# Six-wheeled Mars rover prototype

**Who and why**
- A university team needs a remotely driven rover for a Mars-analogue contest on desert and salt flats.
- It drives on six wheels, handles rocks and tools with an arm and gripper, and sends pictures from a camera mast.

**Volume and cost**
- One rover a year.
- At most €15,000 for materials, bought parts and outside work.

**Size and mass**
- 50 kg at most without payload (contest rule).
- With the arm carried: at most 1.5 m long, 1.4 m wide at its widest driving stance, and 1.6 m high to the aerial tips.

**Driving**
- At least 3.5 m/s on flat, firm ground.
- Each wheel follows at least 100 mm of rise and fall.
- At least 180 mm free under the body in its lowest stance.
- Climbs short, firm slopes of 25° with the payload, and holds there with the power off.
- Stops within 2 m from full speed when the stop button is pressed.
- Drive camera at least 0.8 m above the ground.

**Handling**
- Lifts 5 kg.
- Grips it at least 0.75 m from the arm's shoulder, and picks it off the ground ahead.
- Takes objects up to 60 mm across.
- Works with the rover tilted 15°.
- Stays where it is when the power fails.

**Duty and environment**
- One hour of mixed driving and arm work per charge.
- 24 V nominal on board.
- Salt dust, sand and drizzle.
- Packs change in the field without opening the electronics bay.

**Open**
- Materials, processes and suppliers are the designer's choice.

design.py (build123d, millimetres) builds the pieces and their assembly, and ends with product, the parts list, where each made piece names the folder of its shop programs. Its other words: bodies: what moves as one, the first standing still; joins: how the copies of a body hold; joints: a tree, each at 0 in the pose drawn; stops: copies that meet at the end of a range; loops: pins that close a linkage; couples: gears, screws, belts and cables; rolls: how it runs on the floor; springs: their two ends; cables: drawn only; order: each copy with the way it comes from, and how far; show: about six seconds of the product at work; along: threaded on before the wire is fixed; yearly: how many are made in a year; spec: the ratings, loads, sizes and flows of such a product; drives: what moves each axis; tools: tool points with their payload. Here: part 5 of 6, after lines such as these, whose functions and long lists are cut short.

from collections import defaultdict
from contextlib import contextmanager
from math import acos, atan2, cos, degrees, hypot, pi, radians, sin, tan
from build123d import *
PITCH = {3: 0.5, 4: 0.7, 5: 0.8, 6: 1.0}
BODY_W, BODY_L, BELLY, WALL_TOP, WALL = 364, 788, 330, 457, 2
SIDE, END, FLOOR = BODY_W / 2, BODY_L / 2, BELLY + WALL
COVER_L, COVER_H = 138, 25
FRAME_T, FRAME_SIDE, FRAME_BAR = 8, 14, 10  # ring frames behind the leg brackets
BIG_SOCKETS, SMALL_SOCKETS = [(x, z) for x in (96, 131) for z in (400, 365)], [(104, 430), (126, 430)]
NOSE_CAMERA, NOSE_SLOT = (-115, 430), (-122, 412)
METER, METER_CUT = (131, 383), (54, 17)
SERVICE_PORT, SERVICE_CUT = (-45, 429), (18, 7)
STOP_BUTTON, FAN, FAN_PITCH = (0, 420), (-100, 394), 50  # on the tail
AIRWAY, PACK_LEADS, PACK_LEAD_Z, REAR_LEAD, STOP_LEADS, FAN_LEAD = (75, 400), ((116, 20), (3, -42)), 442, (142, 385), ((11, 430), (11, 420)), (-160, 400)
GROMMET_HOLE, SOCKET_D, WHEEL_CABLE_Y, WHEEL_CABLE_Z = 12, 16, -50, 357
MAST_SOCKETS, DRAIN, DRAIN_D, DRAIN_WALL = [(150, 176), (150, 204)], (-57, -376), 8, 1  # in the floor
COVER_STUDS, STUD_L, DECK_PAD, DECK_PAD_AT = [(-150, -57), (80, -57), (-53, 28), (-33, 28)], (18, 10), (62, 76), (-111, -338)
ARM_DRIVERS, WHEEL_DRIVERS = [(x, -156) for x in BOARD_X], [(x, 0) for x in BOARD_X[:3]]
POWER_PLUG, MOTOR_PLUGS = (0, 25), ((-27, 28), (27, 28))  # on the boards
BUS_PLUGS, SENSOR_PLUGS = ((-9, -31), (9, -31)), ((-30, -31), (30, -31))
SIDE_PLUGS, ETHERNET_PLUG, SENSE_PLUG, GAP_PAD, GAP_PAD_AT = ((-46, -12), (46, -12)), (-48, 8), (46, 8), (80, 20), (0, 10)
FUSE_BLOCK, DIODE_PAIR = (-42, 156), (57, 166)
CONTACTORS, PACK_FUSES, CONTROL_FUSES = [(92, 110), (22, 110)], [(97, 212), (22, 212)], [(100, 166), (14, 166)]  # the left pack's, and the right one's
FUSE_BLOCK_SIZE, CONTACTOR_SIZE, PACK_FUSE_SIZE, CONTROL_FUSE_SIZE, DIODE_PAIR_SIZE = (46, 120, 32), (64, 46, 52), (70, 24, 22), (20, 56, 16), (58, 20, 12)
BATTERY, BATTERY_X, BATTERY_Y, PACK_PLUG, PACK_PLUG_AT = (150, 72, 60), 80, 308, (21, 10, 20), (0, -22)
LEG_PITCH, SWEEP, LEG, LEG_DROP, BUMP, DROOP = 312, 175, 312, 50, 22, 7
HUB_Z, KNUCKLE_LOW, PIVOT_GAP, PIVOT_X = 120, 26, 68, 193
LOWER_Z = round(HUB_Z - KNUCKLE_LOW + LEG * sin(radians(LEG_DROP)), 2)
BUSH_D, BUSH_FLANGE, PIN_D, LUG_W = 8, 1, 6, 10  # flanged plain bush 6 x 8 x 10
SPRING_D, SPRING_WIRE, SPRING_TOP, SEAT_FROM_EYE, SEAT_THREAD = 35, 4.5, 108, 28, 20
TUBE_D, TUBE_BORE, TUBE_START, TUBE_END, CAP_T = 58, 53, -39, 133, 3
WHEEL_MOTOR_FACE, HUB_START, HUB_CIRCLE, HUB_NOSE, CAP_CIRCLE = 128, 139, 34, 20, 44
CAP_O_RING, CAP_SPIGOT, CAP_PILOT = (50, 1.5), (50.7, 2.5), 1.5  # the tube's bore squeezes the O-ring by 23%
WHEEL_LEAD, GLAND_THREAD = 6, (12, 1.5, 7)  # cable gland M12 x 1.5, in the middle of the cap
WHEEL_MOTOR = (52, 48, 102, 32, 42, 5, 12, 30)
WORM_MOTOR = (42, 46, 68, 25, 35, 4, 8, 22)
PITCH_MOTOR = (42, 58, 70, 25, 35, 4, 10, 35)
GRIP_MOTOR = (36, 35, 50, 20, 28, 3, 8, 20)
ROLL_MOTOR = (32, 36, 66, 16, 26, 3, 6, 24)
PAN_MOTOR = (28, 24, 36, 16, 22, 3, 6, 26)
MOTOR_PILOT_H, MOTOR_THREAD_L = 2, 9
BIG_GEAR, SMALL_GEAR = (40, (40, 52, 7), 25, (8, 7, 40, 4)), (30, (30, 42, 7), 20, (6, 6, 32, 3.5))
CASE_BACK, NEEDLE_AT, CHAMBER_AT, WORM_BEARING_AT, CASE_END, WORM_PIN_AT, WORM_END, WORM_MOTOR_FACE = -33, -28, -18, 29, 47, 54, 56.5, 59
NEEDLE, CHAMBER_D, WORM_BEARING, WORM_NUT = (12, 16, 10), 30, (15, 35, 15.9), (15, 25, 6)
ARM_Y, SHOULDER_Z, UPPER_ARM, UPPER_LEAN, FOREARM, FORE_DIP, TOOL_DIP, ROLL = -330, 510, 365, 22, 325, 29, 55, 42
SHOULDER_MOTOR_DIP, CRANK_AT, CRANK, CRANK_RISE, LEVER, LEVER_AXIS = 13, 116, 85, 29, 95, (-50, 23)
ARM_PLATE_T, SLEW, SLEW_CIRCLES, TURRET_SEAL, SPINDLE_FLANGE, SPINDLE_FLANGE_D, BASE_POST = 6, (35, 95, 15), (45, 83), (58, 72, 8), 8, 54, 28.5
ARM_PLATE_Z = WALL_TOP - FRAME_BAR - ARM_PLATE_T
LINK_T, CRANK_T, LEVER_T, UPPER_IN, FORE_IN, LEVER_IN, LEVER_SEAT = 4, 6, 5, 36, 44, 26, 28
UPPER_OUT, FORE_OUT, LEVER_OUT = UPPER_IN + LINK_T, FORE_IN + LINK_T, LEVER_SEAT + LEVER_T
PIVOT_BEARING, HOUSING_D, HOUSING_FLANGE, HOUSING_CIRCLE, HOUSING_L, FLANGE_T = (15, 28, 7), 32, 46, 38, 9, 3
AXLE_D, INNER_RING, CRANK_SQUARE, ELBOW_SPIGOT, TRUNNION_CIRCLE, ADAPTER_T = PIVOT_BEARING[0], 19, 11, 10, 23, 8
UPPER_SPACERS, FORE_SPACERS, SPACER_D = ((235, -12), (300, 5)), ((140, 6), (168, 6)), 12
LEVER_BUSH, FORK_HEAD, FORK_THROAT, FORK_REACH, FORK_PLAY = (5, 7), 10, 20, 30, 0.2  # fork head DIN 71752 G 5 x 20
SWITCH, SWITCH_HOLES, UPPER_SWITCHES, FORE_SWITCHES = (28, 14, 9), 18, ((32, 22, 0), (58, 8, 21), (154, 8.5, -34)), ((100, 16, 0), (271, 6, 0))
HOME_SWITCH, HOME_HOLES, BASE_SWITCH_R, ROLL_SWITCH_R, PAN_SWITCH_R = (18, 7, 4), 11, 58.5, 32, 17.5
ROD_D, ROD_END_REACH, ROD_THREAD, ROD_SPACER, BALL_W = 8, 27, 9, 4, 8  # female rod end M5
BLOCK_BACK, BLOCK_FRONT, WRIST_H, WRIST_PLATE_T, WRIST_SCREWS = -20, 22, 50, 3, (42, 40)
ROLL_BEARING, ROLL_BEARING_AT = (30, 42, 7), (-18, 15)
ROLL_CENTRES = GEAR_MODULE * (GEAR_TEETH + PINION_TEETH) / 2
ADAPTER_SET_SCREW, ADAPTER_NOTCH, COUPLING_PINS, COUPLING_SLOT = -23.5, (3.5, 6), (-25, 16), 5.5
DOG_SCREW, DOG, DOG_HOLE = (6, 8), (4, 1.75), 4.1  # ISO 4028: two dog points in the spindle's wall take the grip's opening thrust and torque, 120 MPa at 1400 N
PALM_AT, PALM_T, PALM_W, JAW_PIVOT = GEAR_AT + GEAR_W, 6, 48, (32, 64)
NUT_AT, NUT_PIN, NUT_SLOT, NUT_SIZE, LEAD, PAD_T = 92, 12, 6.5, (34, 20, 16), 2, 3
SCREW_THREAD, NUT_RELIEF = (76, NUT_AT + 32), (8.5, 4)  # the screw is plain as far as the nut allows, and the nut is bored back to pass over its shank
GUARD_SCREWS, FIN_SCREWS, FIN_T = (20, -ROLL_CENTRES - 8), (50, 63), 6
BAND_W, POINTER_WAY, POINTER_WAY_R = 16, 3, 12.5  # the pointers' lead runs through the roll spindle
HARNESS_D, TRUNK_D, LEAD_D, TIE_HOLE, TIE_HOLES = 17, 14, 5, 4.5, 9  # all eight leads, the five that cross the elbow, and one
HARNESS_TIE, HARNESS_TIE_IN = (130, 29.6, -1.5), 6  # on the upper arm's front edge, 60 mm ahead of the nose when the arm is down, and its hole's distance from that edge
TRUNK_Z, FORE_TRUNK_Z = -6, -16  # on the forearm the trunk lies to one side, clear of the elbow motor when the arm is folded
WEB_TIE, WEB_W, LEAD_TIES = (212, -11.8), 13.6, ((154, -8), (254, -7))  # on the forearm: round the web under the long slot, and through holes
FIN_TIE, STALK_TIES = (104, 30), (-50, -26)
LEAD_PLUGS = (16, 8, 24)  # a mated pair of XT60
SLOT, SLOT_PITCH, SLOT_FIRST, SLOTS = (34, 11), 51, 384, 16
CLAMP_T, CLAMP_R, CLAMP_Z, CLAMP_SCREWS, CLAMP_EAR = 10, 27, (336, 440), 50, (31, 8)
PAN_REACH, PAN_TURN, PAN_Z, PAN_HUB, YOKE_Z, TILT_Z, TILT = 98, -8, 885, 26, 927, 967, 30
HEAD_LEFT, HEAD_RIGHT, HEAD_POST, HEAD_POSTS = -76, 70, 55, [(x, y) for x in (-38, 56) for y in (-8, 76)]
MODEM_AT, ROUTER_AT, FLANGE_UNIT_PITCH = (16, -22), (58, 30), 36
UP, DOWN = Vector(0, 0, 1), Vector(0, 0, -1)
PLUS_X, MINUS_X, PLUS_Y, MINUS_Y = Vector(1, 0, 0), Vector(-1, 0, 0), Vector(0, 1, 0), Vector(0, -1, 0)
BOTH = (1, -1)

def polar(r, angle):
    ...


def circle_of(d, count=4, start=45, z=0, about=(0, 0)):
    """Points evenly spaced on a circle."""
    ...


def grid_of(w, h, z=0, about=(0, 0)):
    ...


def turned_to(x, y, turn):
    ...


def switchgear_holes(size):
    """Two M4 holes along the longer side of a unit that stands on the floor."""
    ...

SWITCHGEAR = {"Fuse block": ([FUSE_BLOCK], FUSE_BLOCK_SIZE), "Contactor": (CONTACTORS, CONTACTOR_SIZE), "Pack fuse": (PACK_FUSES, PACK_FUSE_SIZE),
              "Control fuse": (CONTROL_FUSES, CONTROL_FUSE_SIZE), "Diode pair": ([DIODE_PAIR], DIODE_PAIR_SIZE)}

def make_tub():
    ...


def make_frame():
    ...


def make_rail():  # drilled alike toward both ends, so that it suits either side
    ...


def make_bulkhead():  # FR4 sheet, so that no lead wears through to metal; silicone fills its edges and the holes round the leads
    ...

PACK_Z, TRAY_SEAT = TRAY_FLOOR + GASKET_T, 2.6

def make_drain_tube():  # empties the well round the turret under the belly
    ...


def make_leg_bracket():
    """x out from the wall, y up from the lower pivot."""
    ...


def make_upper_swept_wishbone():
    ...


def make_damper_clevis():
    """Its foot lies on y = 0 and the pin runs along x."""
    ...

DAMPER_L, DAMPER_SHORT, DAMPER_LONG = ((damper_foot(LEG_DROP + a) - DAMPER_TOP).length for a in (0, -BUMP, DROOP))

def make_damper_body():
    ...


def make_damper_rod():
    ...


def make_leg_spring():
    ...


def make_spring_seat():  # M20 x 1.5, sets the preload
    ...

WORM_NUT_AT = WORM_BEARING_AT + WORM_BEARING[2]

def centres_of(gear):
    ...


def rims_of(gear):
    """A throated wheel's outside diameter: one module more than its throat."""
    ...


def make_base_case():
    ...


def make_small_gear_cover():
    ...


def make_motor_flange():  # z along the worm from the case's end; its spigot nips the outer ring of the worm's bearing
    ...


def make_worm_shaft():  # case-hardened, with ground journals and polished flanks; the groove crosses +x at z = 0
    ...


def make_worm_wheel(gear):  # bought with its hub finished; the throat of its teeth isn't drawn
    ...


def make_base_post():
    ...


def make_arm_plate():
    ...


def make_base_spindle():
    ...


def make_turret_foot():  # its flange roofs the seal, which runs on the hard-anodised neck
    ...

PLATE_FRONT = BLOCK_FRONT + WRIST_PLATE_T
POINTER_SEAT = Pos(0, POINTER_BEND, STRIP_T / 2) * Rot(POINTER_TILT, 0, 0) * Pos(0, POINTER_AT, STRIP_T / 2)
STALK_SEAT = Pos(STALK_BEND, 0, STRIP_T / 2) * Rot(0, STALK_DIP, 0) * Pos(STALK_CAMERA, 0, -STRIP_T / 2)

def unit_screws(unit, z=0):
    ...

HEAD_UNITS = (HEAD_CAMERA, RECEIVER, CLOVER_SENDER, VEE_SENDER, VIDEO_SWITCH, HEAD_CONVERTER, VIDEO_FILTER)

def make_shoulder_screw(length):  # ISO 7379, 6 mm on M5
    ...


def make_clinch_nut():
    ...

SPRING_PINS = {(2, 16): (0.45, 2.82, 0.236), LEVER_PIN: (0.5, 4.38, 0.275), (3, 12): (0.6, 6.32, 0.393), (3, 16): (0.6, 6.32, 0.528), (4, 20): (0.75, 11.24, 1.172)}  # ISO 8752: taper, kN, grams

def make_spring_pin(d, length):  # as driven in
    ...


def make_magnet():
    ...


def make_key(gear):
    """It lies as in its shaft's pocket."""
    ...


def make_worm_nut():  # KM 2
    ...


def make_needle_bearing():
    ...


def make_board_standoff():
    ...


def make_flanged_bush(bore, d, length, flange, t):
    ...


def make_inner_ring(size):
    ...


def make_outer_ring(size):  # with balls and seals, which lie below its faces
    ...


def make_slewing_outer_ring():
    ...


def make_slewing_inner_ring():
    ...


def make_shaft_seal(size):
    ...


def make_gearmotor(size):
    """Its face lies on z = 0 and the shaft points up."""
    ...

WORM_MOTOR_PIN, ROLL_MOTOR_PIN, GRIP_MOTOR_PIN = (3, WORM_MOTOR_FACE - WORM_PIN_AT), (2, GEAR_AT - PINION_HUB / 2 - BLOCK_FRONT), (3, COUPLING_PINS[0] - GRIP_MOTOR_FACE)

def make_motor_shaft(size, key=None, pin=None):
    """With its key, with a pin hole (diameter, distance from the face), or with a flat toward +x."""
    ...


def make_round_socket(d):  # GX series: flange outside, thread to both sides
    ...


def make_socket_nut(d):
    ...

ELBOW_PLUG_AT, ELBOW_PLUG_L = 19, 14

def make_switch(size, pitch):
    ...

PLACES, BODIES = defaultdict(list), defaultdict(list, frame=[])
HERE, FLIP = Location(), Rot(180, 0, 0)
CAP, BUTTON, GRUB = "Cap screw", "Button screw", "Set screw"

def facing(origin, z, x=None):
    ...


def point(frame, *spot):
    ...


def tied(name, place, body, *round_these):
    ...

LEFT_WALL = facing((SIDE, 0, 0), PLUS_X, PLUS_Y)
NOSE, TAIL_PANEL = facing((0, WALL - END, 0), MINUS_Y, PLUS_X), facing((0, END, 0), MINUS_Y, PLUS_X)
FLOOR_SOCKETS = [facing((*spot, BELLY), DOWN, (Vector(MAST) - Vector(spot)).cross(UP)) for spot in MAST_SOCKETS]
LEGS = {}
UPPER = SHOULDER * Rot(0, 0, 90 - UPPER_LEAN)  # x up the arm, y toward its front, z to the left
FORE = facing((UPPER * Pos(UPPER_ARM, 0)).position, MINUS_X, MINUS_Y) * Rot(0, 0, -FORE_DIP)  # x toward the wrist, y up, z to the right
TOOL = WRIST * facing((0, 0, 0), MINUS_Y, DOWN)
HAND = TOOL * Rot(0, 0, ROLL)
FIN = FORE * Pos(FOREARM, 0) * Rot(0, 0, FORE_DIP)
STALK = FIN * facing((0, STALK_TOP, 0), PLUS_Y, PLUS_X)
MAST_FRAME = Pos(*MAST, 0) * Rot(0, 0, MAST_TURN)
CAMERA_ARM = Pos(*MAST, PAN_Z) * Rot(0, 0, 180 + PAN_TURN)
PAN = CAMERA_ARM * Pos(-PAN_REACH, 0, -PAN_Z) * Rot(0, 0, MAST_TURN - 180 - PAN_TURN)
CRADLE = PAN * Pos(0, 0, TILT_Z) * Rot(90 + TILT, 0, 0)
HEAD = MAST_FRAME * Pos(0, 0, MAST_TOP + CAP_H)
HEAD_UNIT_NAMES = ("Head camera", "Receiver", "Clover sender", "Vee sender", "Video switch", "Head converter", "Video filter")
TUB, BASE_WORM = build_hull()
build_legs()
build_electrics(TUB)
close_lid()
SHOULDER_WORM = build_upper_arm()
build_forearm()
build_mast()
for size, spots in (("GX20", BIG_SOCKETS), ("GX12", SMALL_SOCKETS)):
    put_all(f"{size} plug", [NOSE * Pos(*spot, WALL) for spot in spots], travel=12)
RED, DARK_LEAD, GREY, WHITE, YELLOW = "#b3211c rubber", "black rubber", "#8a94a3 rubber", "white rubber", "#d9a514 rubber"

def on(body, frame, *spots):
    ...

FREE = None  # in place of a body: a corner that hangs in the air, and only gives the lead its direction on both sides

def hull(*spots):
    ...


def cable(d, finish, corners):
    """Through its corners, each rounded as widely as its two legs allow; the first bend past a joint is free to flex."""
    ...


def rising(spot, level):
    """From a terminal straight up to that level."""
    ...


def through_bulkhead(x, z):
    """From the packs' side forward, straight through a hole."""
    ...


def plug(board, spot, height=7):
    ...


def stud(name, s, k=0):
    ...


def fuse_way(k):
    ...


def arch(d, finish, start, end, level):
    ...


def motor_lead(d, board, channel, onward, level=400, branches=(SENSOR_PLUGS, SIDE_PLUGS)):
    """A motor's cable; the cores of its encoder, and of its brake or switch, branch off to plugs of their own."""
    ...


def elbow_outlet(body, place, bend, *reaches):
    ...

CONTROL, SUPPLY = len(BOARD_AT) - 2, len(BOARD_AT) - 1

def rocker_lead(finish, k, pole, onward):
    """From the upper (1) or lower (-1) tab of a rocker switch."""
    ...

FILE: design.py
def wire_power():
    minus, poles = stud("Fuse block", 1), (-4.5, -1.5, 1.5, 4.5)
    sense = [plug(CONTROL, (SENSE_PLUG[0], SENSE_PLUG[1] + y)) for y in poles]
    for k, s in enumerate(BOTH):
        for x, finish, end, hole in zip((5, -5), (RED, DARK_LEAD), (stud("Pack fuse", s, k), minus), PACK_LEADS[k]):
            start = (s * BATTERY_X + PACK_PLUG_AT[0] + x, BATTERY_Y + PACK_PLUG_AT[1], FLOOR + PACK_Z + BATTERY[2] + PACK_PLUG[2])
            corners = 1 if abs(hole - end[0]) < 1 else 2  # one is enough where the hole lies in line with the stud
            cable(6.5, finish, rising(start, PACK_LEAD_Z) + through_bulkhead(hole, PACK_LEAD_Z)[:corners] + rising(end, PACK_LEAD_Z)[::-1])
        arch(6.5, RED, stud("Pack fuse", -s, k), stud("Contactor", 1, k), 418)
        arch(6.5, RED, stud("Contactor", -1, k), stud("Fuse block", -1), 426 - 8 * k)
        arch(3, RED, stud("Contactor", 1, k), stud("Control fuse", -1, k), 406)
        arch(3, RED, stud("Control fuse", 1, k), stud("Diode pair", s), 372)
        arch(2, RED, stud("Control fuse", 1, k), sense[k], 428)
        rocker_lead(RED, k, -1, rising((*DIODE_PAIR, stud("Diode pair", s)[2]), 386)[::-1])
    for k in range(CONTROL):
        arch(5 if k < len(ARM_DRIVERS) else 9, RED, fuse_way(k), plug(k, POWER_PLUG, 16), 408 + 4 * k)
    coils = [(x, y + s * 10, FLOOR + CONTACTOR_SIZE[2]) for x, y in CONTACTORS for s in BOTH]
    stop = [on("frame", TAIL_PANEL, (STOP_BUTTON[0], STOP_BUTTON[1] + s * 5, 45), (STOP_BUTTON[0], STOP_BUTTON[1] + s * 5, 95)) + through_bulkhead(*hole) for s, hole in zip(BOTH, STOP_LEADS)]
    control_rail, run, *coil_pins = (plug(CONTROL, (BUS_PLUGS[1][0] + x, BUS_PLUGS[1][1])) for x in poles)
    rocker_lead(YELLOW, 0, 1, hull((90, 180, 436)) + stop[0][::-1])
    cable(3, YELLOW, stop[1] + hull((84, 90, 432)) + rising(run, 432)[::-1])
    for finish, terminal, pin in zip((YELLOW, DARK_LEAD) * 2, coils, coil_pins + sense[2:]):
        arch(3, finish, terminal, pin, 404)
    supply_plus, supply_minus = (plug(SUPPLY, (POWER_PLUG[0] + s * 3.6, POWER_PLUG[1]), 16) for s in BOTH)
    rocker_lead(RED, 1, 1, hull((60, 150, 441)) + rising(supply_plus, 441)[::-1])
    arch(3, DARK_LEAD, supply_minus, minus, 392)
    cable(3, RED, on("frame", LEFT_WALL, (*METER, -20), (*METER, -50)) + hull((80, 166, 412)) + rising(plug(SUPPLY, POWER_PLUG, 16), 412)[::-1])
    arch(3, RED, plug(SUPPLY, BUS_PLUGS[0]), plug(CONTROL, POWER_PLUG), 440)
    arch(3, RED, supply_plus, control_rail, 446)
    rocker_lead(RED, 2, 1, hull((60, 172, 432)) + rising(plug(SUPPLY, BUS_PLUGS[1]), 432)[::-1])
    rocker_lead(RED, 2, -1, hull((130, 90, 400)) + rising(plug(CONTROL, SIDE_PLUGS[1]), 400)[::-1])
    cable(3, RED, on("frame", TAIL_PANEL, (FAN[0], FAN[1] + 29.5, 17), (FAN[0], FAN[1] + 29.5, 34)) + hull((-168, 360, 420)) + through_bulkhead(*FAN_LEAD)
          + rising(plug(SUPPLY, SENSOR_PLUGS[1]), 400)[::-1])


def wire_hull():
    chain = (CONTROL, 6, 5, 4, 0, 1, 2, 3)
    for a, b in zip(chain, chain[1:]):
        arch(3, GREY, plug(a, BUS_PLUGS[0]), plug(b, BUS_PLUGS[1]), 376)
    cable(3.5, GREY, on("frame", LEFT_WALL, (*SERVICE_PORT, -16)) + hull((110, SERVICE_PORT[0], SERVICE_PORT[1])) + rising(plug(CONTROL, MOTOR_PLUGS[0]), 395)[::-1])
    cable(3, DARK_LEAD, on("frame", NOSE, (*NOSE_CAMERA, -18), (*NOSE_CAMERA, -190)) + rising(plug(CONTROL, SENSOR_PLUGS[1]), 438)[::-1])
    x, z = BIG_SOCKETS[2]
    cable(3, DARK_LEAD, rising(plug(0, MOTOR_PLUGS[1], 10), 426) + hull((x + 6, -215, 426), (x + 6, -305, 426), (x + 5, -345, z), (x + 5, -END + 10, z)))  # brakes of wrist pitch and roll
    motor_lead(5, 3, 0, on("frame", BASE_WORM, (-40, 36, 134), (-42, 0, 164), (-19, 0, 166)), 405, [SENSOR_PLUGS])
    y, z = ARM_Y + BASE_SWITCH_R, ARM_PLATE_Z + ARM_PLATE_T + FRAME_BAR / 2
    cable(3, GREY, hull((SWITCH[0] / 2, y, z), (112, y, z), (112, y, 426)) + rising(plug(3, SIDE_PLUGS[0]), 426)[::-1])
    for (x, z), board, channel, lane in zip(BIG_SOCKETS, (3, 2, 2, 1), (1, 0, 1, 0), (420, 352, 420, 352)):
        motor_lead(6, board, channel, hull((x, -250, lane), (x, -305, lane), (x, -345, z), (x, -END + 10, z)), 405, (SENSOR_PLUGS, SIDE_PLUGS)[:1 if board == 2 else 2])
    motor_lead(5, 1, 1, hull((110, -250, 352), (115, -305, 352), (126, -345, 365), (126, -END + 10, 365)), 398, [SENSOR_PLUGS])
    (x, z), (camera_x, _) = SMALL_SOCKETS
    for s, spot in zip(BOTH, SIDE_PLUGS):
        cable(3, GREY, rising(plug(2, spot), z + 2) + hull((x + 1.6 * s, -250, z), (x + 1.6 * s, -END + 10, z)))
    cable(4, GREY, rising(plug(CONTROL, MOTOR_PLUGS[1]), z + 4) + hull((camera_x, -300, z), (camera_x, -END + 10, z)))


def wire_wheels():
    for leg, (station, sweep, hub, wall, tie, crossing) in LEGS.items():
        s, y = (1 if leg.startswith("left") else -1), station.position.Y + WHEEL_CABLE_Y
        board = 4 + round(station.position.Y / LEG_PITCH) + 1
        run = {4: [(s * 140, -235, 356), (s * 120, y, 352)], 5: [(s * 125, y, 360)], 6: [(s * 92, 70, 398), (s * 104, 170, 392), (s * REAR_LEAD[0], 220, REAR_LEAD[1]), (s * REAR_LEAD[0], y, REAR_LEAD[1])]}[board]
        between = station * facing((PIVOT_X, 0, LOWER_Z + PIVOT_GAP / 2), (sin(radians(LEG_DROP)), 0, cos(radians(LEG_DROP))), MINUS_Y)
        across, tip = -s * WHEEL_CABLE_Y, -SWEEP * sweep
        bend = [(1.2 * across, 158, -8), (0.2 * tip, 190, -8), (0.46 * tip, 136, -8)] if across * tip < 0 else []  # round the damper's foot
        motor_lead(6, board, s < 0, hull(*run, (s * (SIDE - 40), y, WHEEL_CABLE_Z), (s * (SIDE - 10), y, WHEEL_CABLE_Z)), 388)
        cable(WHEEL_LEAD, DARK_LEAD, elbow_outlet("frame", wall, LEG_DROP, 0) + elbow_outlet(f"{leg} leg", wall, LEG_DROP, 14) + on(f"{leg} leg", tie, (0, 0, -20), (0, 0, 20))
              + on(f"{leg} leg", between, *bend) + on(f"{leg} leg", crossing, (0, -22, 3.6), (0, 15, 3.6), (0, 30, -44))
              + on(f"{leg} knuckle", hub, (0, 0, -86), (0, 0, WHEEL_MOTOR_FACE - WHEEL_MOTOR[1] - WHEEL_MOTOR[2])))


# On which stretch of the arm's harness each band sits, and how far off its middle; the upper blue one is kept off the stretch that flexes
BANDS = (("Yellow band", 0, 0), ("Blue band", 2, -BAND_W - 2), ("Yellow band", 2, 0), ("Yellow band", 4, 0), ("Blue band", 6, 0))


def coiled_loop(frame, drop=66, half=17, r=8.5, pitch=6):
    """The corners of a coiled lead that hangs in a loop under the frame's origin."""
    path = Wire([Line((-half / 2, 0), (-half, -drop)), ThreePointArc((-half, -drop), (0, -drop - half), (half, -drop)), Line((half, -drop), (half / 2, 0))])
    count = 4 * round(path.length / pitch)
    turns = [(path @ (k / count), UP.cross(path % (k / count)), *polar(r, 90 * k)) for k in range(count + 1)]
    return on("elbow", frame, *[tuple(spot + side * u + UP * v) for spot, side, u, v in turns])


def abreast(path, side):
    """For the corners of a bundle: each with the two directions across it."""
    for before, (body, spot), after in zip(path[:1] + path, path, path[1:] + path[-1:]):
        way = ((after[1] - spot) / max((after[1] - spot).length, 1) + (spot - before[1]) / max((spot - before[1]).length, 1)).normalized()
        side = (side - way * side.dot(way)).normalized()
        yield body, spot, side, way.cross(side)


def tied_lead(name, body, host, place, reach=14, d=LEAD_D):
    """A tie on the face y = 0 of that place; returns the lead's run through it, along z."""
    tied(name, place, body, host)
    return on(body, place, (0, d / 2, -reach), (0, d / 2, reach))


def tied_trunk(body, host, place, reach=26):
    tied("Spacer tie", place * Rot(0, 45, 0), body, host)
    return on(body, place, (0, TRUNK_D / 2, -reach), (0, TRUNK_D / 2, reach))


def into_motor(name, body, host, end, size):
    """The lead is tied along the can toward +x, and loops into the motor's end, which faces z."""
    r = (size[0] + LEAD_D) / 2
    tied(name, end * Pos(0, 0, -32), body, host)
    return on(body, end, (r, 0, -50), (r, 0, 18), (r - 30, 0, 18), (r - 30, 0, 0))


def wire_arm():
    left_plate, right_plate = "Left forearm plate-1", "Right forearm plate-1"
    # The loop from the nose takes the base's and the shoulder's travel, and ends in a tie on the upper arm
    edge = UPPER * turned_to(*HARNESS_TIE) * facing((0, 0, UPPER_IN + LINK_T / 2), PLUS_X, DOWN)
    loop_path = (hull((72, -478, 312), (24, -498, 278), (-12, -500, 335)) + on(FREE, HERE, (-10, -490, 400)) + on(FREE, UPPER, (76, 68, 48))
                 + tied_lead("Harness tie", "shoulder", "Upper arm plate-2", edge, 20, HARNESS_D) + on("shoulder", UPPER, (168, 76, 37), (206, 74, 29)))
    # The trunk arches over the elbow, between ties on a spacer of each arm
    trunk_path = (on("shoulder", UPPER, (220, 14, 28.6), (256, 8, 24))
                  + tied_trunk("shoulder", "Upper arm spacer-2", UPPER * facing((UPPER_SPACERS[1][0], UPPER_SPACERS[1][1] - SPACER_D / 2, -TRUNK_Z), PLUS_X, UP))
                  + on("shoulder", UPPER, (368, -26, -TRUNK_Z)) + on("elbow", FORE, (-8, 50, TRUNK_Z), (50, 46, FORE_TRUNK_Z))
                  + tied_trunk("elbow", "Forearm spacer-1", FORE * facing((FORE_SPACERS[0][0], FORE_SPACERS[0][1] + SPACER_D / 2, FORE_TRUNK_Z), PLUS_X, DOWN)))

    for name, k, shift in BANDS:
        (body, a), (next_body, b) = loop_path[k:k + 2]
        tied(name, facing((a + b) / 2, b - a) * Pos(0, 0, shift - BAND_W / 2), body or next_body)

    def bundled(k, socket_spot, length, count=None):
        u, v = polar(1, 360 * k / 7) if k < 7 else (0, 0)
        return (on("frame", NOSE, (*socket_spot, WALL + length), (*socket_spot, WALL + length + 38))
                + [(body, spot + (a * u + b * v) * (8.5 if n < 5 else (HARNESS_D - LEAD_D) / 2)) for n, (body, spot, a, b) in enumerate(abreast(loop_path, Vector(1, -1, 0)))][:count])

    def past_elbow(k):
        u, v = polar((TRUNK_D - LEAD_D) / 2, 72 * k)
        return [(body, spot + a * u + b * v) for body, spot, a, b in abreast(trunk_path[::-1], MINUS_X)][::-1]

    def on_plate(name, host, spot, z, out, reach=14):
        """Along the forearm, on the face at z that looks that way."""
        return tied_lead(name, "elbow", host, FORE * facing((*spot, z), PLUS_X, PLUS_Y * out), reach)

    tail = WORM_MOTOR_FACE + WORM_MOTOR[1] + WORM_MOTOR[2]
    cable(4.5, DARK_LEAD, bundled(0, BIG_SOCKETS[0], 44) + on("shoulder", UPPER, (200, 30, 29), (194, -48, 24), (110, -48, 8))
          + into_motor("Arm motor tie", "shoulder", "Arm motor-1", SHOULDER_WORM * Pos(0, 0, tail) * Rot(0, 0, 90), WORM_MOTOR))
    elbow_end = UPPER * facing((CRANK_AT + tail, centres_of(SMALL_GEAR), 0), PLUS_X, PLUS_Y) * Rot(0, 0, 60)
    cable(4.5, DARK_LEAD, bundled(1, BIG_SOCKETS[1], 44) + into_motor("Arm motor tie", "shoulder", "Arm motor-2", elbow_end, WORM_MOTOR))
    pitch_end = FORE * Pos(*LEVER_AXIS, FORE_OUT + FLANGE_T + ADAPTER_T + PITCH_MOTOR[1] + PITCH_MOTOR[2]) * Rot(0, 0, FORE_DIP - 90)
    cable(4.5, GREY, bundled(2, BIG_SOCKETS[2], 44) + past_elbow(0) + on("elbow", FORE, (162, 17, 32), (104, 14, 26), (70, 0, 26), (66, 0, 66), (-38, 2, 72))
          + into_motor("Arm motor tie", "elbow", "Pitch motor-1", pitch_end, PITCH_MOTOR))
    # The roll motor's lead crosses the wrist in a loop under the pitch axis, with length to spare at the ends of the range
    roll_end = TOOL * facing((0, -ROLL_CENTRES, BLOCK_FRONT - ROLL_MOTOR[1] - ROLL_MOTOR[2]), DOWN, MINUS_Y)
    cable(LEAD_D, GREY, bundled(3, BIG_SOCKETS[3], 44) + past_elbow(2) + on("elbow", FORE, (182, 18, -24)) + on_plate("Web tie", left_plate, WEB_TIE, -FORE_IN, 1, 24)
          + on("elbow", FORE, (268, -12, -40), (270, -84, -38)) + on("wrist pitch", TOOL, (34, -110, 14), (0, -96, 14))
          + into_motor("Roll motor tie", "wrist pitch", "Roll motor-1", roll_end, ROLL_MOTOR))
    cable(3, WHITE, on("wrist pitch", TOOL, (HOME_SWITCH[0] / 2, ROLL_SWITCH_R, PLATE_FRONT + 2), (37, 30, PLATE_FRONT + 3), (37, -30, PLATE_FRONT + 3), (28, -66, 8), (3, -73, -32)))
    # The roll brake's cores cross to the pitch brake's poles at the nose: both open together, and each drive holds its joint meanwhile
    cable(2, GREY, on("frame", NOSE, *[(BIG_SOCKETS[k][0] + 5, BIG_SOCKETS[k][1], WALL + out) for k, out in ((2, 44), (2, 62), (3, 62), (3, 44))]))
    # The grip motor's and the pointers' cores go on in a coiled lead, which pulls out 400 mm and takes a full turn of the roll each way
    held = on_plate("Web tie", right_plate, WEB_TIE, FORE_IN, -1, 24)
    cable(LEAD_D, GREY, bundled(4, BIG_SOCKETS[3], 44) + past_elbow(1) + on("elbow", FORE, (182, 18, 22)) + held)
    cable(3, DARK_LEAD, held[1:] + on("elbow", FORE, (256, -12, 41), (256, -12, 20), (224, -12, 20)) + coiled_loop(FORE * Pos(220, -30, 26) * Rot(0, 0, FORE_DIP))[::-1] + on("elbow", FORE, (198, 2, 24), (180, 44, 20))
          + on("wrist roll", HAND, (0, 0, -150), (0, 0, -117)))
    stalk_run = [corner for x in STALK_TIES for corner in tied_lead("Stalk tie", "wrist pitch", "Camera stalk-1", STALK * STALK_SEAT * facing((x, 0, 0), PLUS_X, MINUS_Y), 8)]
    cable(4, WHITE, bundled(5, SMALL_SOCKETS[1], 32) + past_elbow(4) + on("elbow", FORE, (184, 26, -20), (210, 0, -30), (226, 0, -52)) + on_plate("Lead tie", left_plate, LEAD_TIES[1], -FORE_OUT, -1)
          + on("elbow", FORE, (300, -20, -68), (336, -10, -70)) + on("wrist pitch", TOOL, (58, 36, 26), (24, 58, 30))
          + tied_lead("Fin tie", "wrist pitch", "Camera fin-1", FIN * facing((*FIN_TIE, -FIN_T / 2), PLUS_X, MINUS_Y)) + on("wrist pitch", FIN, (184, 42, -8)) + stalk_run)
    (near_x, near_y, _), (far_x, far_y, _) = FORE_SWITCHES
    reach, side, level = (size / 2 for size in SWITCH)
    branch = on("elbow", FORE, (222, far_y + 2, -58))
    cable(3.5, WHITE, bundled(6, SMALL_SOCKETS[0], 32) + past_elbow(3) + on("elbow", FORE, (182, 22, -24), (198, 0, -32), (204, 0, -58)) + branch
          + on("elbow", FORE, (far_x - reach, far_y, -FORE_OUT - level)))
    cable(3, WHITE, on("elbow", FORE, (near_x + reach, near_y, -FORE_OUT - level), (near_x + reach + 14, near_y, -FORE_OUT - level))
          + on_plate("Lead tie", left_plate, LEAD_TIES[0], -FORE_OUT, -1, 26) + branch)
    shoulder, low, high = (UPPER * turned_to(*switch) * Pos(0, 0, UPPER_OUT + level) for switch in UPPER_SWITCHES)
    cable(3.5, DARK_LEAD, bundled(7, SMALL_SOCKETS[0], 32, -2) + on("shoulder", high, (0, side + 26, 0), (0, side, 0)))
    # The cores of the upper arm's other two switches are looped on from the first one's terminals
    cable(3, DARK_LEAD, on("shoulder", high, (-6, side, 0), (-6, side + 14, 3)) + on("shoulder", UPPER, (152, 30, 64), (100, 24, 60)) + on("shoulder", low, (reach + 14, 3, 2), (reach, 3, 0)))
    cable(3, DARK_LEAD, on("shoulder", UPPER, (126, 27, 62), (60, 41, 56)) + on("shoulder", shoulder, (0, side + 13, 0), (0, side, 0)))
    beside, notch = GRIP_MOTOR[0] / 2 + 1.2, ROLL_BEARING_AT[0] - ADAPTER_NOTCH[1]
    cable(2, DARK_LEAD, on("wrist roll", HAND, (4, 0, -117), (4, 0, -130), (beside, 0, -130), (beside, 0, notch), (POINTER_WAY_R, 0, notch + 4.5), (POINTER_WAY_R, 0, PALM_AT + PALM_T + 2)))
    for s in BOTH:
        pointer = HAND * Pos(0, 0, PALM_AT + PALM_T) * Rot(0, 0, 90 - 90 * s) * POINTER_SEAT
        cable(2, DARK_LEAD, on("wrist roll", HAND, (POINTER_WAY_R, 0, PALM_AT + PALM_T + 2), (POINTER_WAY_R, 0, 67), (15, s * 34, 67)) + on("wrist roll", pointer, (s * 22, 0, 14), (s * 8, 0, 16)))

def wire_mast():
    def up_the_tube(k):
        lane = 8 * k - 4
        return elbow_outlet("frame", FLOOR_SOCKETS[k], 90, 0) + on("frame", MAST_FRAME, (0, lane, BELLY - ELBOW_PLUG_AT), (0, lane, BELLY + 110))

    pan_socket, trunk_socket = ((x, y, BELLY + 10) for x, y in MAST_SOCKETS)
    arch(4.5, RED, plug(CONTROL, SENSOR_PLUGS[0]), trunk_socket, 396)
    arch(4, GREY, plug(CONTROL, ETHERNET_PLUG), (trunk_socket[0] - 4.3, *trunk_socket[1:]), 386)
    cable(4.5, RED, up_the_tube(1) + on("frame", HEAD, (0, -1.7, -60), (0, -1.7, 24), (-4, -24, 24)))
    slot = SLOT_FIRST + 9 * SLOT_PITCH
    motor_lead(3, 0, 0, hull((70, 60, 436)) + rising(pan_socket, 400)[::-1], 436)
    cable(3, DARK_LEAD, up_the_tube(0) + on("frame", MAST_FRAME, (0, -4, slot - 30), (0, -14, slot), (0, -40, slot - 4))
          + on("frame", PAN, (-25, -10, 790), (0, 0, 800), (0, 0, PAN_Z - PAN_MOTOR[1] - PAN_MOTOR[2])))
    x = PAN_SWITCH_R - PAN_REACH
    cable(2, DARK_LEAD, on("frame", CAMERA_ARM, (x, HOME_SWITCH[0] / 2, CLAMP_T + 2), (x, 22, CLAMP_T + 2), (x - 4, 20, -30), (-PAN_REACH + 8, 18, -54), (-PAN_REACH + 5, 11, -54)))
    for finish, *route in (
            (RED, (4, -24, 14), (14, -4, 16), (14, 20, 16)),  # filter to video switch
            (YELLOW, (-28, 40, 30), (-54, 30, 34), (-58, -8, 30), (-58, -33, 30)),  # to the clover sender
            (YELLOW, (-10, 68, 30), (-12, 76, 31), (-14, 85, 30)),  # to the vee sender
            (YELLOW, (-20, 20, 40), (-26, -4, 48), (-32, -45, 52), (-42, -52, 32), (-42, -62, 30)),  # to the head camera
            (DARK_LEAD, (10, -34, 14), (28, -34, 14), (28, -60, 12), (14, -80, 10), (0, -98, 9)),  # the trunk ends on the filter; from there its serial line and 5 V go to the receiver,
            (GREY, (10, -34, 28), (30, -32, 28), (44, 4, 36), (56, 24, 52), (70, 24, 52))):  # its Ethernet pairs and 12 V to the router
        cable(3, finish, on("frame", HEAD, *route))
    for before, after in (  # the converter's supply, and its lead to the modem: each hangs in a loop under the head, with a pair of plugs in it
            (((26, 24, -12), (-14, 30, -30), (-52, -20, -50), (-122, -40, -68)),
             ((-84, -40, -168), (-24, -34, -172), (0, -34, -70), (-3, -8, -55), (-5, 2, -36), (-1.6, 1.6, -14), (-1.6, 1.6, 16), (-12, 20, 16))),
            (((26, 40, -12), (-20, 46, -24), (-30, 10, -160), (-72, 12, -176)), ((-70, 16, -100), (-88, 16, -74), (-88, 16, -47)))):
        a, b = Vector(before[-1]), Vector(after[0])
        place = HEAD * facing((a + b) / 2, b - a) * Pos(0, 0, -LEAD_PLUGS[2] / 2)
        tied("Lead plugs", place, "frame")
        cable(3, RED, on("frame", HEAD, *before) + on("frame", place, (0, 0, 0), (0, 0, LEAD_PLUGS[2])) + on("frame", HEAD, *after))
    from_head = on("frame", HEAD, (28, 68, 20), (30, 92, 22), (30, 125, 0), (20, 70, -70))
    cable(3, DARK_LEAD, from_head + on("frame", MAST_FRAME, (-34, 24, 1100), (-22, -40, 1080)) + on("camera tilt", CRADLE, (0, 40, -70), (0, 0, -50), (0, 0, -22)))
    cable(3, YELLOW, on("frame", HEAD, (6, 20, 26), (1.6, 1.6, 26), (1.6, 1.6, -40)) + on("frame", MAST_FRAME, (5, 0, slot + 30), (14, 0, slot + 8), (46, 0, slot + 10)) + on("camera pan", PAN, (20, 48, 925), (60, 30, 915), (56, 0, 912), (56, 0, TILT_Z - 30.3)))


def wire_up():
    wire_power()
    wire_hull()
    wire_wheels()
    wire_arm()
    wire_mast()


wire_up()


# ---------------------------------------------------------------- pieces
AL, AL_SHEET, AL_HARD, STEEL, STAINLESS = "aluminium 6061-T6", "aluminium 5052-H32", "aluminium 7075-T6", "alloy steel 42CrMo4", "stainless steel 303"
BARE, BLACK, DARK = "aluminium", "black plastic", "#2c2d30 paint"
PIECES = {}


def made(material, finish, *names, **more):
    for name in names:
        PIECES[name] = {"folder": name.lower().replace(" ", "_"), "material": material, "finish": finish, **more}


def bought(sold_as, *parts):
    """Each part of the unit is (name, material, finish, grams) and, if it has any, its threads."""
    for name, material, finish, grams, *threads in parts:
        PIECES[name] = {"bought": sold_as, "material": material, "finish": finish, "grams": grams, **({"threads": sum(threads, [])} if threads else {})}


def threads(d, spots, length, way=DOWN, pitch=None, male=False):
    return [{"male": male, "d": d, "pitch": pitch or PITCH[d], "from": point(Pos(*spot)), "to": point(Pos(*spot) * Pos(way * length))} for spot in spots]


def male(d, z0, z1, pitch=None):
    return threads(d, [(0, 0, z0)], z1 - z0, UP, pitch, True)


def female(d, z0, z1, pitch=None):
    return threads(d, [(0, 0, z0)], z1 - z0, UP, pitch)


def bought_motor(name, size, sold_as, finish, grams, shaft_grams):
    bought(sold_as, (name, "steel", finish, grams, threads(size[5], circle_of(size[4]), MOTOR_THREAD_L)), (f"{name} shaft", "steel", "ground steel", shaft_grams))


def bought_bearing(name, sold_as, inner, outer, *more):
    bought(sold_as, (f"{name} inner ring", "bearing steel", "ground steel", inner, *more), (f"{name} outer ring", "bearing steel", "ground steel", outer))


made(AL_SHEET, BARE, "Tub", "Nose", "Tail", "Pointer bracket", "Camera stalk", "Head plate", "Head roof", "Lid spacer")
made(AL_SHEET, "white paint", "Lid", "Battery cover")
made(AL, BARE, "Rail", "Upper straight wishbone", "Upper swept wishbone", "Lower straight wishbone", "Lower swept wishbone", "Damper clevis", "Knuckle",
     "Cap collar", "Rim barrel", "Bead ring", "Wheel face", "Base case", "Shoulder case", "Elbow case", "Big gear cover", "Small gear cover", "Motor flange", "Pin sleeve", "Base post",
     "Turret cheek", "Drain tube", "Upper arm plate", "Left forearm plate", "Right forearm plate", "Bearing housing", "Axle ring", "Upper arm spacer", "Forearm spacer",
     "Lever drum", "Wrist motor adapter", "Wrist block", "Roll spacer", "Grip motor adapter", "Palm", "Jaw plate", "Jaw tooth", "Camera fin", "Mast", "Mast clamp",
     "Camera arm", "Pan hub", "Mast cap")
made(AL, BARE, "Spring seat", threads=female(SEAT_THREAD, -4, 5, 1.5))
made(AL, BARE, "Motor cap", threads=female(GLAND_THREAD[0], -CAP_T, CAP_SPIGOT[1] + CAP_PILOT, GLAND_THREAD[1]))
made(AL, "grey anodised aluminium", "Motor tube", "Turret foot")
made(AL, "black anodised aluminium", "Winch lug")
made(AL_HARD, BARE, "Wheel hub", "Lever", "Crank", "Roll spindle", "Roll gear", "Grip link", "Leg bracket", "Wrist plate", "Frame", "Arm plate", "Base spindle")
made(STAINLESS, "stainless steel", "Shoulder axle", "Elbow axle", "Torque pin", "Rod spacer", "Crank spacer", "Screw coupling", "Roll pinion", "Elbow rod", "Wrist rod")
made(STEEL, "blackened steel", "Crank shaft", "Trunnion")
made("case-hardening steel 16MnCr5", "ground steel", "Worm shaft", threads=male(WORM_NUT[0], WORM_NUT_AT + 0.5, WORM_END, 1))
made("stainless steel 420", "ground steel", "Jaw pin")
made("brass C360", "brass", "Grip nut", threads=threads(8, [(0, NUT_SIZE[2] / 2, 0)], NUT_SIZE[2] - NUT_RELIEF[1], MINUS_Y, LEAD))
made("spring steel", "zinc steel", "Leg spring")
made("foam", "black foam", "Lid gasket", "Cover gasket", "Battery pad", "Filter mat", "Nose filter")
made("rubber", "black rubber", "Jaw pad", "Deck pad")
made("PETG", BLACK, "Pinion guard", "Camera cradle", "Notch wall", "Battery tray", "Mast foot", "Vent hood")
made("PETG", "white plastic", "Cover corner")
made("PETG", "#8d9194 plastic", "Jaw block")
made("PETG", "#1f4fa8 plastic", "Camera yoke")
made("FR4", "green", "Wheel driver", "Arm driver", "Controller board", "Supply board", "Bulkhead")

# All screws in metal go in with medium thread-locker.
STANDARDS = {CAP: "ISO4762", BUTTON: "ISO7380", GRUB: "ISO4026"}
PIECES.update({name: {"bought": name.replace(kind, standard), "finish": "zinc steel"} for name in PLACES for kind, standard in STANDARDS.items() if name.startswith(kind)})
PIECES.update({name: {"bought": standard} for name, standard in (
    ("Tapping screw", "TAPPING 2.9x9.5"), ("Magnet", "MAGNET 6x3"), ("Thrust washer", "NYLON M8"), ("Lock nut M5", "ISO7040 M5"), ("Jam nut M5", "ISO4035 M5"), ("Clinch nut M4", "CLINCH M4"), ("Board standoff", "STANDOFF M3x8"),
    ("Insert M5", "INSERT M5x8"), ("Cap O-ring", "ORING 50x1.5"), ("Fork clip", "DIN6799 4"))})
for (d, length), (_, shear, pin_grams) in SPRING_PINS.items():
    bought(f"slotted spring pin ISO 8752 {d} x {length}, heavy duty, {shear} kN", (f"Spring pin {d}x{length}", "spring steel", "oiled spring steel", pin_grams))
bought("shoulder screw 6 x 12, M5, ISO 7379, 12.9", ("Tilt pin", "steel", "blackened steel", 6.4, male(5, -9.5, -2.4)))
bought("shoulder screw 6 x 16, M5, ISO 7379, 12.9", ("Pivot pin", "steel", "blackened steel", 7.3, male(5, -9.5, -2.4)))
bought("shoulder screw 6 x 20, M5, ISO 7379, 12.9", ("Damper pin", "steel", "blackened steel", 8.2, male(5, -9.5, -2.4)))
bought("wing screw M3 x 10, DIN 316", ("Wing screw", "steel", "zinc steel", 4, male(3, -10, 0)))
bought("set screw with dog point M6 x 8, ISO 4028, 45H", ("Dog screw M6x8", "steel", "zinc steel", 1.2, male(DOG_SCREW[0], DOG[1] - DOG_SCREW[1], 0)))
bought("large or penny washer ISO7093 M5, 15 x 1, zinc steel", ("Large washer M5", "steel", "zinc steel", 1.2))
bought("large or penny washer ISO7093 M6, 18 x 1.6, zinc steel", ("Large washer M6", "steel", "zinc steel", 2.8))
bought("hexagon standoff M4 x 25, male and female", ("Cover standoff", "aluminium", BARE, 2.8, male(4, -8, 0), female(4, COVER_H - 9, COVER_H)))
bought("hexagon standoff M4 x 55, tapped both ends", ("Head standoff", "aluminium", BARE, 5.7, female(4, 0, 9), female(4, HEAD_POST - 9, HEAD_POST)))
bought("flanged plain bush 6 x 8 x 10, flange 12, plastic", ("Pivot bush", "acetal", "#3b3b3b plastic", 0.41))
bought("flanged sintered bush 8 x 12 x 8, flange 16 x 2", ("Thrust bush", "sintered bronze", "bronze", 4.5))
bought("shaft circlip DIN 471 60 x 2, groove 57 x 2.15", ("Hub circlip", "spring steel", "blackened steel", 13.3))
bought("shaft seal 65 x 80 x 8, NBR", ("Hub seal", "rubber NBR", "black rubber", 22))
bought("push-in rubber grommet, 12 mm hole, 8 mm bore", ("Grommet", "rubber", "black rubber", 0.9))
PIECES["Grommet"]["flexible"] = True
bought("nylon cable gland M12 x 1.5 for a 6 mm lead, IP68, with sealing ring, without locknut", ("Cable gland", "PA6", BLACK, 4, male(GLAND_THREAD[0], -GLAND_THREAD[2], 0, GLAND_THREAD[1])))
bought("shaft seal 58 x 72 x 8, NBR", ("Turret seal", "rubber NBR", "black rubber", 18))
bought("yellow hook-and-loop cable band, 16 wide", ("Yellow band", "fabric", "#d9b514 fabric", 2))
bought("blue hook-and-loop cable band, 16 wide", ("Blue band", "fabric", "#2434a8 fabric", 2))
bought("hook-and-loop battery strap 20 x 400, with buckle", ("Pack strap", "fabric", "black fabric", 9))
for tie_name, length in (("Leg tie", 100), ("Strut tie", 100), ("Lead tie", 100), ("Web tie", 100), ("Fin tie", 100), ("Stalk tie", 100), ("Pointer tie", 120), ("Motor tie", 140),
                         ("Harness tie", 140), ("Spacer tie", 140), ("Roll motor tie", 140), ("Arm motor tie", 200)):
    bought(f"cable tie 3.6 x {length}, nylon, 180 N", (tie_name, "PA6", BLACK, 0.4))
    PIECES[tie_name]["flexible"] = True
for stud_name, length in zip(("Lid stud", "Cover stud"), STUD_L):
    bought(f"self-clinching stud M3 x {length}", (stud_name, "steel", "zinc steel", length / 20))
bought("soft thermal gap pad 80 x 20 x 7, 5 W/m K", ("Gap pad", "silicone", "#8a94a3 rubber", 30))
bought("neodymium ring magnet 12 x 8.1 x 8, magnetised across its diameter", ("Ring magnet", "steel", "nickel", 3.7))
bought("bearing lock nut KM 2, M15 x 1, DIN 981", ("Worm nut", "steel", "blackened steel", 12, female(WORM_NUT[0], 0, WORM_NUT[2], 1)))
bought("drawn cup needle bearing HK1210, 12 x 16 x 10", ("Needle bearing", "bearing steel", "ground steel", 4.6))
bought("round-ended key 8 x 7 x 40 to DIN 6885 A, C45", ("Big key", "steel C45", "steel", 16.8))
bought("round-ended key 6 x 6 x 32 to DIN 6885 A, C45", ("Small key", "steel C45", "steel", 8.7))
bought("rod end, tapped M5, ball 8 wide, lined", ("Rod end", "zinc steel", "zinc steel", 12.2, threads(5, [(ROD_END_REACH, 0, 0)], ROD_THREAD + 2, MINUS_X)), ("Rod end ball", "bearing steel", "chrome", 3.8))
bought("fork head DIN 71752 G 5 x 20, M5", ("Fork head", "steel", "zinc steel", 13, threads(5, [(FORK_REACH, 0, 0)], FORK_REACH - FORK_THROAT, MINUS_X)))
bought("grooved pin 5 x 13 with head, for a fork head DIN 71752", ("Fork pin", "steel", "zinc steel", 2.5))
bought("wrapped plain bush 5 x 7 x 5, ISO 3547, steel with a PTFE lining", ("Lever bush", "steel", "zinc steel", 0.7))
bought_bearing("Pivot bearing", "deep groove ball bearing 6902-2RS, 15 x 28 x 7, sealed, static 2.25 kN", 6, 10)
bought_bearing("Hub bearing", "thin section bearing 60 x 78 x 10, radial, sealed, 11.4 kN", 40, 63)
bought_bearing("Roll bearing", "thin section bearing 30 x 42 x 7, radial, sealed, 2.9 kN", 9, 16)
bought_bearing("Small gear bearing", "thin section bearing 30 x 42 x 7, radial, sealed, 2.9 kN", 9, 16)
bought_bearing("Big gear bearing", "thin section bearing 40 x 52 x 7, radial, sealed, 3.4 kN", 12, 21)
bought_bearing("Worm bearing", "double-row angular contact bearing 3202-2RS, 15 x 35 x 15.9, static 6.7 kN", 20, 46)
bought_bearing("Slewing bearing", "bolted crossed roller bearing 35 x 95 x 15, static 22.3 kN", 249, 371, threads(4, circle_of(SLEW_CIRCLES[0], 8, 0), SLEW[2], UP))
bought("monster-truck tyre 240 x 150 with foam insert", ("Tyre", "rubber", "black rubber", 640), ("Tyre insert", "foam", "grey foam", 110))
bought("oil damper, 222 mm between 6 mm eyes, 32 mm stroke", ("Damper", "aluminium", BARE, 105), ("Damper rod", "steel", "chrome", 62, male(SEAT_THREAD, DAMPER_L - 36, DAMPER_L - 14, 1.5)))
bought(f"worm wheel, module 2, 40 teeth, {rims_of(BIG_GEAR)} mm over its rims, for a 24 mm right-hand worm, bronze rim on an iron hub, keyed bore 25", ("Big worm wheel", "phosphor bronze", "bronze", 660))
bought(f"worm wheel, module 2, 30 teeth, {rims_of(SMALL_GEAR)} mm over its rims, for a 24 mm right-hand worm, bronze rim on an iron hub, keyed bore 20", ("Small worm wheel", "phosphor bronze", "bronze", 440))
bought("lead screw Tr 8 x 2, 118 mm, with a plain end of 70 mm", ("Lead screw", "stainless steel", "stainless steel", 42, male(8, *SCREW_THREAD, LEAD)))
bought_motor("Wheel motor", WHEEL_MOTOR, "planetary gear motor 52 mm, 24 V 200 W, 16:1, 320 rpm, 5 N m, with encoder and 0.4 N m spring brake (24 V 7 W)", "zinc steel", 1340, 40)
bought_motor("Base motor", WORM_MOTOR, "planetary gear motor 42 mm, 24 V 25 W, 80 rpm, 2 N m, with encoder and cross-drilled shaft", DARK, 620, 12)
bought_motor("Arm motor", WORM_MOTOR, "planetary gear motor 42 mm, 24 V 60 W, 80 rpm, 5 N m, with encoder and cross-drilled shaft", DARK, 640, 12)
bought_motor("Pitch motor", PITCH_MOTOR, "planetary gear motor 42 mm, 24 V 15 W, 5 rpm, 15 N m, with brake and encoder", DARK, 680, 22)
bought_motor("Roll motor", ROLL_MOTOR, "planetary gear motor 32 mm, 24 V 20 W, 58 rpm, 2 N m, with encoder, cross-drilled shaft and 24 V spring brake that holds 2 N m at the shaft", "zinc steel", 310, 7)
bought_motor("Grip motor", GRIP_MOTOR, "planetary gear motor 36 mm, 24 V 25 W, 120 rpm, 1.3 N m, with encoder and cross-drilled shaft", "zinc steel", 320, 11)
bought_motor("Pan motor", PAN_MOTOR, "planetary gear motor 28 mm, 24 V 3 W, 10 rpm, 1 N m, with encoder", DARK, 130, 7)
bought("standard hobby servo, 5 V, 1 N m, metal gears, with horn", ("Tilt servo", "plastic", BLACK, 53), ("Tilt servo output", "brass", "brass", 2))
bought("lithium polymer pack 6S 22.2 V 10 Ah 25 C, hard case with XT90 and balance sockets, protection board and thermistor", ("Battery", "plastic", "#20367a plastic", 1250))
bought("XT90-S anti-spark plug, 90 A", ("Pack plug", "plastic", "#e3c01b plastic", 12))
bought("XT60 in-line connector pair, mated", ("Lead plugs", "plastic", "#e3c01b plastic", 7))
for unit_name, sold_as, unit_grams in (("Fuse block", "fuse block with negative bus, 32 V 200 A, three fuses of 60 A and four of 7.5 A", 190), ("Contactor", "DC contactor 200 A, coil 24 V", 300),
                                       ("Pack fuse", "bolt-down fuse 100 A 32 V in its holder", 55), ("Control fuse", "blade fuse 7.5 A 32 V in its stud holder", 25),
                                       ("Diode pair", "Schottky diode module, two of 20 A 45 V with a common cathode, insulated base", 40)):
    bought(sold_as, (unit_name, "plastic", BLACK, unit_grams, threads(4, switchgear_holes(SWITCHGEAR[unit_name][1]), 8, UP)))
bought("lit rocker switch 24 V 20 A, cut-out 22 x 28.5", ("Rocker switch", "plastic", BLACK, 11), ("Rocker", "plastic", "#d2201c plastic", 2))
bought("panel voltmeter 5 to 30 V, snap-in", ("Meter", "plastic", BLACK, 18))
bought("USB panel socket, snap-in", ("Service port", "plastic", BLACK, 6))
bought("emergency stop button 22 mm, latching, 2 NC, 24 V 6 A", ("Stop button", "plastic", "#e3c01b plastic", 42, male(22, -14, 0, 1)), ("Stop button head", "plastic", "#d2201c plastic", 12))
bought("panel nut M22 x 1", ("Stop button nut", "brass", "nickel", 3, female(22, 0, 2.5, 1)))
bought("fan 60 x 15, 12 V 1.5 W", ("Fan", "plastic", BLACK, 22, threads(4, grid_of(FAN_PITCH, FAN_PITCH), 15, UP)), ("Fan rotor", "plastic", BLACK, 12))
for d, poles, amps in ((20, 12, 5), (12, 6, 3)):
    bought(f"GX{d} panel socket, {poles} poles, {amps} A", (f"GX{d} socket", "zinc", "nickel", d * d / 22, male(d, -10, 0, 1), male(d, 2.5, 12, 1)))
    bought(f"GX{d} cable plug, {poles} poles, {amps} A", (f"GX{d} plug", "zinc", BLACK, d * d / 13, female(d, 4, 12, 1)))
    bought(f"panel nut M{d} x 1", (f"GX{d} nut", "brass", "nickel", d / 8, female(d, 0, 2.5, 1)))
for kind, poles in (("Wheel", "2 poles of 30 A and 6 of 2 A"), ("Mast", "14 poles of 3 A")):
    bought(f"keyed panel socket M16, {poles}", (f"{kind} socket", "zinc", "nickel", 12, male(SOCKET_D, -10, 0, 1), male(SOCKET_D, 2.5, 12, 1)))
    bought(f"keyed elbow plug M16, {poles}", (f"{kind} plug", "zinc", "#b3211c plastic", 18, female(SOCKET_D, 4, 12, 1)))
bought("panel nut M16 x 1", ("M16 nut", "brass", "nickel", 2, female(SOCKET_D, 0, 2.5, 1)))
bought("flush-mount video camera M12, 12 V 1 W", ("Nose camera", "aluminium", BLACK, 18, male(12, -20, 0, 1)))
bought("Hall limit switch 5 V, potted, 2 mT square to the middle of its face, with an output for each pole, 28 x 14", ("Limit switch", "plastic", "#2aa79b plastic", 7))
bought("Hall home switch 5 V, potted, 18 x 7", ("Home switch", "plastic", BLACK, 2))
bought("line laser pointer 5 V 5 mW, 16 mm", ("Pointer", "aluminium", BARE, 24, female(4, 0, 8)))
bought("video camera 12 V 1.5 W, 36 mm case", ("Wrist camera", "plastic", BLACK, 70, threads(3, [(s * 8, 0, 0) for s in BOTH], 6, UP)))
bought("zoom video camera 12 V 3 W, 40 mm", ("Zoom camera", "plastic", BLACK, 85))
for unit_name, unit, sold_as, finish, unit_grams, *aerial in zip(HEAD_UNIT_NAMES, HEAD_UNITS, *zip(
        ("video camera 12 V 1.5 W, wide angle", BLACK, 60), ("satellite receiver 5 V with patch antenna", "#3d4044 plastic", 25),
        ("video transmitter 12 V 1 W with cloverleaf antenna", BLACK, 40), ("video transmitter 12 V 2 W with vee antenna", "#3d4044 plastic", 65),
        ("video switch 12 V, four inputs, in its case", "#3d4044 plastic", 75), ("DC-DC converter 12 V to 5 V, 3 A, potted", "#8a1c20 plastic", 55), ("LC supply filter 12 V 2 A, in its case", BLACK, 45))):
    bought(sold_as, (unit_name, "plastic", finish, unit_grams, threads(3, unit_screws(((0, 0), *unit[1:])), 6, UP)))
bought(PIECES["Clover sender"]["bought"], ("Clover antenna", "copper", "#e8641e plastic", 9))
bought(PIECES["Vee sender"]["bought"], ("Vee antenna", "copper", "#b5cc5a plastic", 10))
FLANGE_THREADS = threads(3, [(s * FLANGE_UNIT_PITCH / 2, 0, 0) for s in BOTH], 6, UP)
bought("radio modem 5 V 5 W with whip antenna", ("Modem", "plastic", "#26282b plastic", 190, FLANGE_THREADS), ("Whip", "rubber", BLACK, 18))
bought("wireless router 12 V 6 W with two stub antennas", ("Router", "plastic", "white plastic", 150, FLANGE_THREADS), ("Inner stub antenna", "plastic", BLACK, 14), ("Outer stub antenna", "plastic", BLACK, 14))


def placed(name, piece):
    return [place * piece for place in PLACES[name]]


if __name__ == "__main__":
    assembly = Compound(children=[
        *placed("Tub", make_tub()),  # Tub
        *placed("Board standoff", make_board_standoff()),  # Board standoff
        *placed("Arm plate", make_arm_plate()),  # Arm plate
        *placed("Slewing bearing inner ring", make_slewing_inner_ring()),  # Slewing bearing inner ring
        *placed("Slewing bearing outer ring", make_slewing_outer_ring()),  # Slewing bearing outer ring
        *placed("Turret seal", make_shaft_seal(TURRET_SEAL)),  # Turret seal
        *placed("Turret foot", make_turret_foot()),  # Turret foot
        *placed("Magnet", make_magnet()),  # Magnet
        *placed("Limit switch", make_switch(SWITCH, SWITCH_HOLES)),  # Limit switch
        *placed("Frame", make_frame()),  # Frame
        *placed("Base spindle", make_base_spindle()),  # Base spindle
        *placed("Small key", make_key(SMALL_GEAR)),  # Small key
        *placed("Base case", make_base_case()),  # Base case
        *placed("Needle bearing", make_needle_bearing()),  # Needle bearing
        *placed("Small gear bearing inner ring", make_inner_ring(SMALL_GEAR[1])),  # Small gear bearing inner ring
        *placed("Small gear bearing outer ring", make_outer_ring(SMALL_GEAR[1])),  # Small gear bearing outer ring
        *placed("Small worm wheel", make_worm_wheel(SMALL_GEAR)),  # Small worm wheel
        *placed("Small gear cover", make_small_gear_cover()),  # Small gear cover
        *placed("Worm shaft", make_worm_shaft()),  # Worm shaft
        *placed("Worm bearing inner ring", make_inner_ring(WORM_BEARING)),  # Worm bearing inner ring
        *placed("Worm bearing outer ring", make_outer_ring(WORM_BEARING)),  # Worm bearing outer ring
        *placed("Worm nut", make_worm_nut()),  # Worm nut
        *placed("Base motor", make_gearmotor(WORM_MOTOR)),  # Base motor
        *placed("Base motor shaft", make_motor_shaft(WORM_MOTOR, pin=WORM_MOTOR_PIN)),  # Base motor shaft
        *placed("Spring pin 3x16", make_spring_pin(3, 16)),  # Spring pin 3x16
        *placed("Motor flange", make_motor_flange()),  # Motor flange
        *placed("Base post", make_base_post()),  # Base post
        *placed("Drain tube", make_drain_tube()),  # Drain tube
        *placed("Bulkhead", make_bulkhead()),  # Bulkhead
        *placed("Rail", make_rail()),  # Rail
        *placed("Clinch nut M4", make_clinch_nut()),  # Clinch nut M4
        *placed("Wheel socket", make_round_socket(SOCKET_D)),  # Wheel socket
        *placed("M16 nut", make_socket_nut(SOCKET_D)),  # M16 nut
        *placed("Leg bracket", make_leg_bracket()),  # Leg bracket
        *placed("Pivot bush", make_flanged_bush(PIN_D, BUSH_D, LUG_W, 12, BUSH_FLANGE)),  # Pivot bush
        *placed("Damper clevis", make_damper_clevis()),  # Damper clevis
        *placed("Damper", make_damper_body()),  # Damper
        *placed("Damper rod", make_damper_rod()),  # Damper rod
        *placed("Leg spring", make_leg_spring()),  # Leg spring
        *placed("Spring seat", make_spring_seat()),  # Spring seat
        *placed("Damper pin", make_shoulder_screw(20)),  # Damper pin
        *placed("Upper swept wishbone", make_upper_swept_wishbone()),  # Upper swept wishbone
        *placed("Pivot pin", make_shoulder_screw(16)),  # Pivot pin
